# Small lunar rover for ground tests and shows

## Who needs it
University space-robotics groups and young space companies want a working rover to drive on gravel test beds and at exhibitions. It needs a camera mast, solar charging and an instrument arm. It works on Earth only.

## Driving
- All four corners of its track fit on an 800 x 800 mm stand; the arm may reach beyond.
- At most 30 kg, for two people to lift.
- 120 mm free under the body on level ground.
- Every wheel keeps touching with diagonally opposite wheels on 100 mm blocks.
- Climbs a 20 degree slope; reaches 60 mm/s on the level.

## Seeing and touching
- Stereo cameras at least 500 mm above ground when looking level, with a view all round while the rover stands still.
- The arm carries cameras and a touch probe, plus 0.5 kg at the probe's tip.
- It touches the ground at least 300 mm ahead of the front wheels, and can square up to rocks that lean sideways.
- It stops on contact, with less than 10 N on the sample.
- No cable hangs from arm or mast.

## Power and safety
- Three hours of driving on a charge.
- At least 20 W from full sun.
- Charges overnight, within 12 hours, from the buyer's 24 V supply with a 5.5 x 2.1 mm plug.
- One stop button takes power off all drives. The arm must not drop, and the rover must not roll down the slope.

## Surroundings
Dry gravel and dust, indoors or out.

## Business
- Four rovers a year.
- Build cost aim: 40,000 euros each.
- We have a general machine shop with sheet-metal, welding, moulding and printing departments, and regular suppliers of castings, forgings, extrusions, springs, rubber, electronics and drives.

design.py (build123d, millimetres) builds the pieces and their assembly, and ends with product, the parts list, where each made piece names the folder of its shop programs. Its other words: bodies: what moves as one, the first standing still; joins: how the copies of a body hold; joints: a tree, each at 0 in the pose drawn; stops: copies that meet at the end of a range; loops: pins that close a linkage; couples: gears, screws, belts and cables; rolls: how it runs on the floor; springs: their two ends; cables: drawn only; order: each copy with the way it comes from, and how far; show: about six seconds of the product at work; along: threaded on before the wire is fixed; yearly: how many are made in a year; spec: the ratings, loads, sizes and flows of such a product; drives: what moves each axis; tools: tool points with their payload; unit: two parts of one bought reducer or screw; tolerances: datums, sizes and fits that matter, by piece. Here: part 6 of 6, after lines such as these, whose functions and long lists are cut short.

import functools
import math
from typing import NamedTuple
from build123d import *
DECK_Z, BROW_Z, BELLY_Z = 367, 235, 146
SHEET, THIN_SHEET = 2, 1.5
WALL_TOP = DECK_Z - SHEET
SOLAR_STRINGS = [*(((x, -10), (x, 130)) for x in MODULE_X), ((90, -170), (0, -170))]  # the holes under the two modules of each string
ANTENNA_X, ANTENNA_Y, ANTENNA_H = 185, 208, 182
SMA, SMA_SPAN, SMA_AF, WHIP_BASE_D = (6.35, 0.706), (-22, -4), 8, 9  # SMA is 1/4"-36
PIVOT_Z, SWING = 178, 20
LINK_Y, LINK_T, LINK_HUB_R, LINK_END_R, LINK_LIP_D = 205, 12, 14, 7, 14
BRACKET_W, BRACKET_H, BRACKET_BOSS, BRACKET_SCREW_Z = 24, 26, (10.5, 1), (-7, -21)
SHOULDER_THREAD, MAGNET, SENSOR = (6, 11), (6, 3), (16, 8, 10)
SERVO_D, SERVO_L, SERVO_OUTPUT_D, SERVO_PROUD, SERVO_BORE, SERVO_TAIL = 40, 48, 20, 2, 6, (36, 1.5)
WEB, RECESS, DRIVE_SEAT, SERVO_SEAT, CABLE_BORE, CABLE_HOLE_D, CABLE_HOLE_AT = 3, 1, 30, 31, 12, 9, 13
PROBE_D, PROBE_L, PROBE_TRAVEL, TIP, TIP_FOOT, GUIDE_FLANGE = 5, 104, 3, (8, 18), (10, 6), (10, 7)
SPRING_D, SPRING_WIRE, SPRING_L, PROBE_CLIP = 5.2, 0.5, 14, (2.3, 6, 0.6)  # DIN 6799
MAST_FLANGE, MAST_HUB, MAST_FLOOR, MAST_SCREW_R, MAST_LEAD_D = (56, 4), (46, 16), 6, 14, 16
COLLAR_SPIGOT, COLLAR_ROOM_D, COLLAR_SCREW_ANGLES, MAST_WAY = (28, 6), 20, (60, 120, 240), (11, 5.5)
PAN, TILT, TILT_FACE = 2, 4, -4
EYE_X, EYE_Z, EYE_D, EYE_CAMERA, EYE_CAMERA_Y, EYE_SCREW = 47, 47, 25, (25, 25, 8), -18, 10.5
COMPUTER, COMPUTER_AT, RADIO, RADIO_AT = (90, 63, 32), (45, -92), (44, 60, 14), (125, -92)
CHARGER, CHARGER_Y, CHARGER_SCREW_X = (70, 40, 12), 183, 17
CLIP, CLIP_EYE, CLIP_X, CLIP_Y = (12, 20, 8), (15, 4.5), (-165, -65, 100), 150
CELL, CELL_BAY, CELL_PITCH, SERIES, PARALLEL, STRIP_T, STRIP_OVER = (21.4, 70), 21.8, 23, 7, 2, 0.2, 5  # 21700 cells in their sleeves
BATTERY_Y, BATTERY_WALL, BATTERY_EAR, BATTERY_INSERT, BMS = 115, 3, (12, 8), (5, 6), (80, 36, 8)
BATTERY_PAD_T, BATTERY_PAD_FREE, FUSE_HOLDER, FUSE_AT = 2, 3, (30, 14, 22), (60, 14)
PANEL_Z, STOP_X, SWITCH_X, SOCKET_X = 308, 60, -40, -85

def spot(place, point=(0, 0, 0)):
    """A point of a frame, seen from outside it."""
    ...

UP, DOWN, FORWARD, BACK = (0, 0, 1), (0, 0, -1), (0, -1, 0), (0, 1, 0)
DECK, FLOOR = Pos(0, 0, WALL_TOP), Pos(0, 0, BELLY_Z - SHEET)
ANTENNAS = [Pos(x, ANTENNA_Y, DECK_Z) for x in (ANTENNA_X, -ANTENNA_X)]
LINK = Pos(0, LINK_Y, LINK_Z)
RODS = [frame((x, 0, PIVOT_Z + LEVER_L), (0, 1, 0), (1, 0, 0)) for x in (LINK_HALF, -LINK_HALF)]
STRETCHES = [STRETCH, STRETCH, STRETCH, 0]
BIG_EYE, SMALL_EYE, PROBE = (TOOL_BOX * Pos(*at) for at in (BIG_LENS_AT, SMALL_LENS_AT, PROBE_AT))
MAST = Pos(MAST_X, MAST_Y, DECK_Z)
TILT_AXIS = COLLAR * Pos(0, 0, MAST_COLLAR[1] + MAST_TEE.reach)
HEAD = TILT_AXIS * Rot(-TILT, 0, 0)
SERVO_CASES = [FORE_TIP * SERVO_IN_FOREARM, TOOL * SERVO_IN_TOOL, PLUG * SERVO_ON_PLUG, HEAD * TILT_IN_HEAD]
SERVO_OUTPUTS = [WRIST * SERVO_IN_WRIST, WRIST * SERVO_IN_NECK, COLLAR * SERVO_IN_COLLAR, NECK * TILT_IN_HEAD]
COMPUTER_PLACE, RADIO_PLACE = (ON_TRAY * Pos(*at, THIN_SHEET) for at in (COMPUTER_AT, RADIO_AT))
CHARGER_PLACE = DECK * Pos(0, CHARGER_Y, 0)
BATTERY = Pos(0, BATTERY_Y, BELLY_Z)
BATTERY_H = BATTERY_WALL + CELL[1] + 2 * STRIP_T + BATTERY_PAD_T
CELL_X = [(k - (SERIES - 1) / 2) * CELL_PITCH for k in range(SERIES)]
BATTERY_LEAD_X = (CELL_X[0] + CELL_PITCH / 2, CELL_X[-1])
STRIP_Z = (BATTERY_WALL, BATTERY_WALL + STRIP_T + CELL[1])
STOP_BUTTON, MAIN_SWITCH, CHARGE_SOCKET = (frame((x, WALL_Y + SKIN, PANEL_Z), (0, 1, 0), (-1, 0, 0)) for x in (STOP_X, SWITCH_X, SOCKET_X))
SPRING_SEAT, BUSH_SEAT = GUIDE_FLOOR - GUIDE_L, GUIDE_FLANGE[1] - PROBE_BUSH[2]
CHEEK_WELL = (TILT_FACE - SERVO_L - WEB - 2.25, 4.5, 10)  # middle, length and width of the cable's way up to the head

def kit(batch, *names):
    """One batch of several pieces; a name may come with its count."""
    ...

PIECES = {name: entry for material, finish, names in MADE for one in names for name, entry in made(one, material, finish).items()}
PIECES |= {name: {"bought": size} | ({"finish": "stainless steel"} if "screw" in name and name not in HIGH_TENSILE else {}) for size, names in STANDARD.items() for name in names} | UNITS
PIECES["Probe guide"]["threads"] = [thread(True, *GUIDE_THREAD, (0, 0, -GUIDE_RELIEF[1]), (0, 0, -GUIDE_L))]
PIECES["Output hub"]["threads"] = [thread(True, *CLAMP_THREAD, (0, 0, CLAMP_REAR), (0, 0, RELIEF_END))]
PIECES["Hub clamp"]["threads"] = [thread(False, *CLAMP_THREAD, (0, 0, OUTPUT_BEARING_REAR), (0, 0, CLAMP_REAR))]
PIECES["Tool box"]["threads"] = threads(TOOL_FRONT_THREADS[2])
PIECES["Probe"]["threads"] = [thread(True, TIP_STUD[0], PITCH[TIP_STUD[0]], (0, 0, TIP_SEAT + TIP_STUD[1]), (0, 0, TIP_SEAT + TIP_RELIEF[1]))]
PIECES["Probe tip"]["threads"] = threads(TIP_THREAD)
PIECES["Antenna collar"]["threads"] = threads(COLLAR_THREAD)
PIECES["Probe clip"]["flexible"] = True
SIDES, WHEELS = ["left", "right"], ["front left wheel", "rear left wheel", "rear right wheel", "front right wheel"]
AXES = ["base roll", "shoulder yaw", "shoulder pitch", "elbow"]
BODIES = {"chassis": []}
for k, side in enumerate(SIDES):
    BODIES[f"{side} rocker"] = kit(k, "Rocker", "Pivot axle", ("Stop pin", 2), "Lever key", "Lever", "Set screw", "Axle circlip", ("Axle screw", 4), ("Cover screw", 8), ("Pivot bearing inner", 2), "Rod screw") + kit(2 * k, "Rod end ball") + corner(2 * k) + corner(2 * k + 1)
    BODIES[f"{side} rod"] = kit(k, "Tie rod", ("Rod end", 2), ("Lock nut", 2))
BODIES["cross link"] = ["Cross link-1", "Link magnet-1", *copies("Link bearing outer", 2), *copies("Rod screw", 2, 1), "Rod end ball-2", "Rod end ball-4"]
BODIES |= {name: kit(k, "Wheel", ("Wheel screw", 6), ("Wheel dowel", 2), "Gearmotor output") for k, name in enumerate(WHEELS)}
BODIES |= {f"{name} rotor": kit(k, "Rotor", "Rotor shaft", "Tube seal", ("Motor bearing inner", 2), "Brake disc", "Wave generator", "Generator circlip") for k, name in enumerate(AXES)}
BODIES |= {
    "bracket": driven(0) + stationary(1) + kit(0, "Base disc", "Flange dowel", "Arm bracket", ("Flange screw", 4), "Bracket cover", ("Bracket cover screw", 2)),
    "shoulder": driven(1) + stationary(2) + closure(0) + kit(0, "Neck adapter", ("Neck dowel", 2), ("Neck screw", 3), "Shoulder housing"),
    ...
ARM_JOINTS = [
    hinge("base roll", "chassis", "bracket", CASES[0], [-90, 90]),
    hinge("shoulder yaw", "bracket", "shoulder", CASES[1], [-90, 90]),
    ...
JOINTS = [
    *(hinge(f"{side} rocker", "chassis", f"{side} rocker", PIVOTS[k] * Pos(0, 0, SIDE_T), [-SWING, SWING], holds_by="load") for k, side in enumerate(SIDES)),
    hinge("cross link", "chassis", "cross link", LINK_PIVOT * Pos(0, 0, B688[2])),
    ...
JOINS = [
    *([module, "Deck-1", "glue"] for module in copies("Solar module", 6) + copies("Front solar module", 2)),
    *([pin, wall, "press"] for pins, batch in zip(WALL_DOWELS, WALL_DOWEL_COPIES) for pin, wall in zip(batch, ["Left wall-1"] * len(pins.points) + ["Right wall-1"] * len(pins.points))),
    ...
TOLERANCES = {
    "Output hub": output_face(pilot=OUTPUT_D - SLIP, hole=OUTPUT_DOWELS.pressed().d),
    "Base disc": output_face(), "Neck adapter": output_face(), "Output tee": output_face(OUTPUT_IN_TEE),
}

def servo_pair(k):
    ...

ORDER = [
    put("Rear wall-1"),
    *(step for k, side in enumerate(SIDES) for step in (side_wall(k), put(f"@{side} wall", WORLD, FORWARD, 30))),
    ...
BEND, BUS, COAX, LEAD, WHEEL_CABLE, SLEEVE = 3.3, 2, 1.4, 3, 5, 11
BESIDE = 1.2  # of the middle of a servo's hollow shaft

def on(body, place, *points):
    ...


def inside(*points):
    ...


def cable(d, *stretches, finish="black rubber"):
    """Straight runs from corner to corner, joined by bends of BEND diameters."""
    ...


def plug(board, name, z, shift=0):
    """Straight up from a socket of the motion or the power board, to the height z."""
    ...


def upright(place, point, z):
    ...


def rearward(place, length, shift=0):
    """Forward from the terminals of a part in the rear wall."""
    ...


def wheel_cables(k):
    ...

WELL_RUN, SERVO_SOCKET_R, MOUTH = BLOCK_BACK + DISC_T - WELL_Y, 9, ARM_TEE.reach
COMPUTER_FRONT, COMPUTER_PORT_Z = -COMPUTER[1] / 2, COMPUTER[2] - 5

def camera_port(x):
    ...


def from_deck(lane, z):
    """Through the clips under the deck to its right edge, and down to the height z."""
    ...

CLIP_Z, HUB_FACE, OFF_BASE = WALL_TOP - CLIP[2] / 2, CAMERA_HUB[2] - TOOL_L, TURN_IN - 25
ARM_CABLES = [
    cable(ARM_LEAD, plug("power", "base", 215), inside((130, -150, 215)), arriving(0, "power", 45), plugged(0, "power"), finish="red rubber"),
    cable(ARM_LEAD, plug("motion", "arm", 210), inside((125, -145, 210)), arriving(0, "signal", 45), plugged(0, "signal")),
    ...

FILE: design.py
MAST_CABLES = [
    cable(BUS, plug("motion", "mast", 220), on("chassis", MAST, (5, 0, 220 - DECK_Z), (5, 0, MAST_HUB[1])), on("chassis", SERVO_CASES[2], *((SERVO_SOCKET_R, 0, -SERVO_L - z) for z in (15, 0)))),
    cable(
        BUS, on("chassis", SERVO_CASES[2], (-1.5, 0, 2 - SERVO_L)), on("neck", SERVO_OUTPUTS[2], (-1.5, 0, 2 * WEB)), on("neck", TILT_AXIS, (MAST_WAY[1] + 1.5, 0, -1.2)),
        on("head", HEAD, (TILT_FACE - SERVO_L + 2, 0, -1.5))),
    *(cable(
        COAX, camera_port(k * 5 - 20), on("chassis", MAST, (1, k * BESIDE, 210 - DECK_Z)), on("neck", SERVO_OUTPUTS[2], (1, k * BESIDE, 2 * WEB)), on("neck", TILT_AXIS, (MAST_WAY[1] + 4, k * BESIDE, 1)),
        on("head", HEAD, (CHEEK_WELL[0], k * BESIDE, 1), (CHEEK_WELL[0], k * BESIDE, EYE_Z), (k * EYE_X, EYE_CAMERA_Y + 10, EYE_Z), (k * EYE_X, EYE_CAMERA_Y, EYE_Z))) for k in (-1, 1)),
]
BMS_TOP, FUSE_TOP, CHARGER_LOW = BATTERY_H + BATTERY_WALL + BMS[2], BATTERY_H + BATTERY_WALL + FUSE_HOLDER[2], -CHARGER[2]
ON_FUSE = [(FUSE_AT[0] + x, y, FUSE_TOP) for y in (FUSE_AT[1], -FUSE_AT[1]) for x in (12, -12)]
BODY_CABLES = [
    cable(LEAD, on("chassis", BATTERY, *((BATTERY_LEAD_X[0], 0, z) for z in (STRIP_Z[0] + STRIP_T, BMS_TOP + 11)), (-34, 0, BMS_TOP + 11), (-34, 0, BMS_TOP))),
    cable(LEAD, upright(BATTERY, (CELL_X[-1], 0, STRIP_Z[1] + STRIP_T), 262), inside((CELL_X[-1] + 22, BATTERY_Y + 8, 275)), upright(BATTERY, ON_FUSE[0], 275)[::-1], finish="red rubber"),
    *(cable(LEAD, upright(BATTERY, end, 260), upright(BATTERY, (25, end[1], BMS_TOP), 260)[::-1], finish="red rubber") for end in ON_FUSE[1::2]),
    cable(COAX, on("chassis", BATTERY, *((BATTERY_LEAD_X[0], 2.5, z) for z in (STRIP_Z[1], BMS_TOP + 6)), (-30, 12, BMS_TOP + 6), (-30, 12, BMS_TOP))),  # balance leads to all six links, and the thermistor
    cable(LEAD, upright(BATTERY, (10, 0, BMS_TOP), PANEL_Z), rearward(MAIN_SWITCH, 17, -5)[::-1], finish="red rubber"),
    cable(LEAD, rearward(MAIN_SWITCH, 17, 5), plug("power", "battery", 280, -2.5)[::-1], finish="red rubber"),
    cable(LEAD, upright(BATTERY, (-20, 0, BMS_TOP), 265), plug("power", "battery", 265, 2.5)[::-1]),
    *(cable(BUS, upright(DECK, (*first, SHEET), 350), upright(DECK, (x, y - 1.5, SHEET), 350)[::-1]) for first, (x, y) in SOLAR_STRINGS),  # two modules in series
    *(cable(BUS, upright(DECK, (x, y + 1.5, SHEET), 338), upright(CHARGER_PLACE, (port, 0, CHARGER_LOW), 338)[::-1]) for (_, (x, y)), port in zip(SOLAR_STRINGS, (-18, 8, 18, -8))),
    *(cable(LEAD, on("chassis", CHARGER_PLACE, (x, -CHARGER[1] / 2, CLIP_Z - WALL_TOP)), inside((x, CLIP_Y + lane, CLIP_Z)), from_deck(lane, z), end[::-1])
      for x, lane, z, end in ((-10, -1.7, 290, upright(BATTERY, ON_FUSE[2], 290)), (-25, 1.7, PANEL_Z, rearward(CHARGE_SOCKET, 13)))),
    cable(LEAD, rearward(STOP_BUTTON, 34), plug("power", "stop", 295)[::-1]),
    cable(WHEEL_CABLE, plug("power", "wheels", 195), plug("motion", "power", 195)[::-1]),
    cable(LEAD, plug("power", "control", 202), plug("motion", "control", 202)[::-1]),
    cable(LEAD, plug("power", "computer", spot(COMPUTER_PLACE)[2] + COMPUTER_PORT_Z), on("chassis", COMPUTER_PLACE, (-COMPUTER[0] / 2, 0, COMPUTER_PORT_Z))),
    cable(BUS, plug("power", "radio", 198), upright(RADIO_PLACE, (0, -18, RADIO[2]), 198)[::-1]),
    cable(BUS, on("chassis", COMPUTER_PLACE, (COMPUTER[0] / 2, 0, COMPUTER_PORT_Z)), upright(RADIO_PLACE, (-10, 0, RADIO[2]), spot(COMPUTER_PLACE)[2] + COMPUTER_PORT_Z)[::-1]),
    cable(BUS, on("chassis", COMPUTER_PLACE, *((-40.5, y, COMPUTER_PORT_Z) for y in (-COMPUTER_FRONT, 12 - COMPUTER_FRONT))), plug("motion", "computer", spot(COMPUTER_PLACE)[2] + COMPUTER_PORT_Z)[::-1]),
    cable(BUS, upright(LINK, (0, LINK_HUB_R + 2 + SENSOR[1] / 2, SENSOR[2] - BRACKET_BOSS[1]), 255), plug("motion", "sensor", 255)[::-1]),
    cable(LEAD, upright(ANTENNAS[0], (0, 0, ANTENNA_H + SMA_SPAN[0]), 345), inside((CLIP_X[-1] + 40, CLIP_Y - 5.1, CLIP_Z)), from_deck(-5.1, 282), upright(RADIO_PLACE, (10, 20, RADIO[2] + 8), 282)[::-1]),
    cable(LEAD, upright(ANTENNAS[1], (0, 0, ANTENNA_H + SMA_SPAN[0]), 275), upright(RADIO_PLACE, (-10, 20, RADIO[2] + 8), 275)[::-1]),
]
CABLES = [*BODY_CABLES, *(one for k in range(len(WHEELS)) for one in wheel_cables(k)), *ARM_CABLES, *MAST_CABLES]

product = {
    "name": "Lunar rover with instrument arm",
    "yearly": 4,

    "pieces": PIECES,
    "bodies": BODIES,
    "joins": JOINS,
    "tolerances": TOLERANCES,
    "joints": JOINTS,
    "loops": [{"between": [f"{side} rod", "cross link"], "type": "ball", "at": spot(RODS[k], (0, 0, LINK_Y)), "axis": UP} for k, side in enumerate(SIDES)],
    "couples": [{"follows": f"{name} rotor", "drive": name, "ratio": -100, "between": kit(k, "Wave generator", "Flexspline"), "unit": True} for k, name in enumerate(AXES)],
    "stops": [
        *({"joint": f"{side} rocker", "at": end, "between": kit(2 * k, "Stop pin") + kit(k, "Pivot housing")} for k, side in enumerate(SIDES) for end in (-SWING, SWING)),
        {"joint": "probe", "at": 0, "between": ["Probe clip-1", "Probe guide-1"]},
        {"joint": "probe", "at": PROBE_TRAVEL, "between": ["Probe-1", "Probe guide-1"]},
    ],
    "springs": [{"copy": "Probe spring-1", "from": ["tool", spot(PROBE, (0, 0, SPRING_SEAT))], "to": ["probe", spot(PROBE, (0, 0, SPRING_SEAT + SPRING_L))]}],
    # Less 0.015 for their seals, the arm's motors give 15 and 24 N m through gears of 70 %; the long gear bears 14 on average, and at the elbow the flat gear sets both limits.
    # The wheels' brakes are part of their gearmotors. The four servos have no brake: without power only friction in their gearing holds them
    "drives": [
        *({"joint": name, "by": kit(k, "Wheel gearmotor", "Gearmotor output"), "rated": 5, "peak": 10, "speed": 42, "brake": True} for k, name in enumerate(WHEELS)),
        *({"joint": name, "by": kit(k, "Stator", "Rotor"), "rated": 14 if STRETCHES[k] else 7.7, "peak": 24 if STRETCHES[k] else 19, "speed": 20 if name == "elbow" else 15, "brake": True} for k, name in enumerate(AXES)),
        *({"joint": joint["name"], "by": servo_pair(k), "rated": 2, "peak": 4, "speed": 30 if k < 2 else 20} for k, joint in enumerate(ARM_JOINTS[4:])),
    ],
    "tools": [{"on": "Tool box-1", "at": spot(PROBE, (0, 0, PROBE_L)), "payload_kg": 0.5}],
    "rolls": {"along": FORWARD, "wheels": [[name, f"Wheel-{k + 1}"] for k, name in enumerate(WHEELS)]},
    # Rails: battery 25.2 V, 29.4 V when full (7S2P, 255 Wh), through a 15 A fuse on its lid, its manager and the main switch to the power board. The buck-boost charger
    #   (30 W from four strings of 12 V, or the charge socket) feeds the manager with 1.2 A at most, through a 3 A fuse. 12 V, 2 A converter: vision computer. 5 V, 2 A converter: radio.
    #   Logic rail 25.2 V, fused at 1 A and not switched, from which the motion board and each joint board make their own 5 V or 3.3 V. The XT30 plugs are wired to their marks.
    # Drive rail 25.2 V, 13.5 A peak, with a 33 V suppressor, from two relays in series (16 A). Before the second closes, a third (1 A) lays a resistor across it and charges the rail.
    #   The stop button breaks all three coils, so no one welded contact feeds the rail. It and a watchdog timer also clear a latch, which only a new start sets again. The motion board
    #   reads button and rail, and tries each relay at a start, and so finds a welded contact. Without the drive rail the brakes close.
    # Wheel motors (2 A peak in a phase, 1.25 A from the rail) with their Hall sensors and brakes (0.13 A each): four 2.5 A drivers and four brake switches of the motion board, behind a 7.5 A fuse, each by a
    #   10-core cable through pivot axle, rocker and sleeved loop, and the elbow's flat lead to the motor's socket.
    #   Pan and tilt servos: a bus from the same board, fused at 1.5 A. Rocker angle sensor: its analogue input.
    # Arm: the base roll (1.7 A peak) has its own twin lead and a 3 A fuse. A second twin, of 0.5 mm2 with plugs for 6.5 A and a 5 A fuse, runs from joint board
    #   to joint board and on to the wrist: yaw and pitch 1.6 A each, elbow 1 A, brakes 0.4 A and servos 0.8 A make 5.4 A with all at their peaks; a blade fuse bears 110 %.
    #   A 3-core cable beside it has the logic rail and CAN. Each joint board has a 2.5 A driver, Hall inputs, a brake switch and the output's encoder chip.
    # On the power and the motion board, sockets that are wired differently differ in series or pin count.
    # Every lead is threaded with its plugs on: those of the arm are 7 across at most (5 through the servos), those of the wheels 9.
    # Cameras: one coaxial line each, with MMCX plugs (also at the mast's collar), from the vision computer, which also feeds them; the tool's line ends on the hub
    #   of its two cameras and the probe's light barrier. Antennas: coaxial lines from the radio to the sockets in the collars.
    "cables": CABLES,
    "order": ORDER,
    "show": [
        {"move": {"roll": 300, "pan": 50, "tilt": 10}, "seconds": 1.5},
        {"move": {"base roll": 20, "shoulder yaw": 35, "shoulder pitch": -10, "elbow": 60, "wrist pitch": -40, "tool turn": 50, "pan": -40}, "seconds": 1.5},
        {"move": {"base roll": 0, "shoulder yaw": 0, "shoulder pitch": -45, "elbow": 60, "wrist pitch": -60, "tool turn": -9, "pan": 20, "tilt": -35}, "seconds": 1.5},
        {"move": {"probe": PROBE_TRAVEL}, "seconds": 0.4},
        {"move": {"probe": 0, "shoulder pitch": 0, "elbow": 0, "wrist pitch": 0, "tool turn": 0, "pan": 0, "tilt": 0}, "seconds": 1.5},
    ],
    "spec": {"grams": 26000, "volts": 25.2},
}
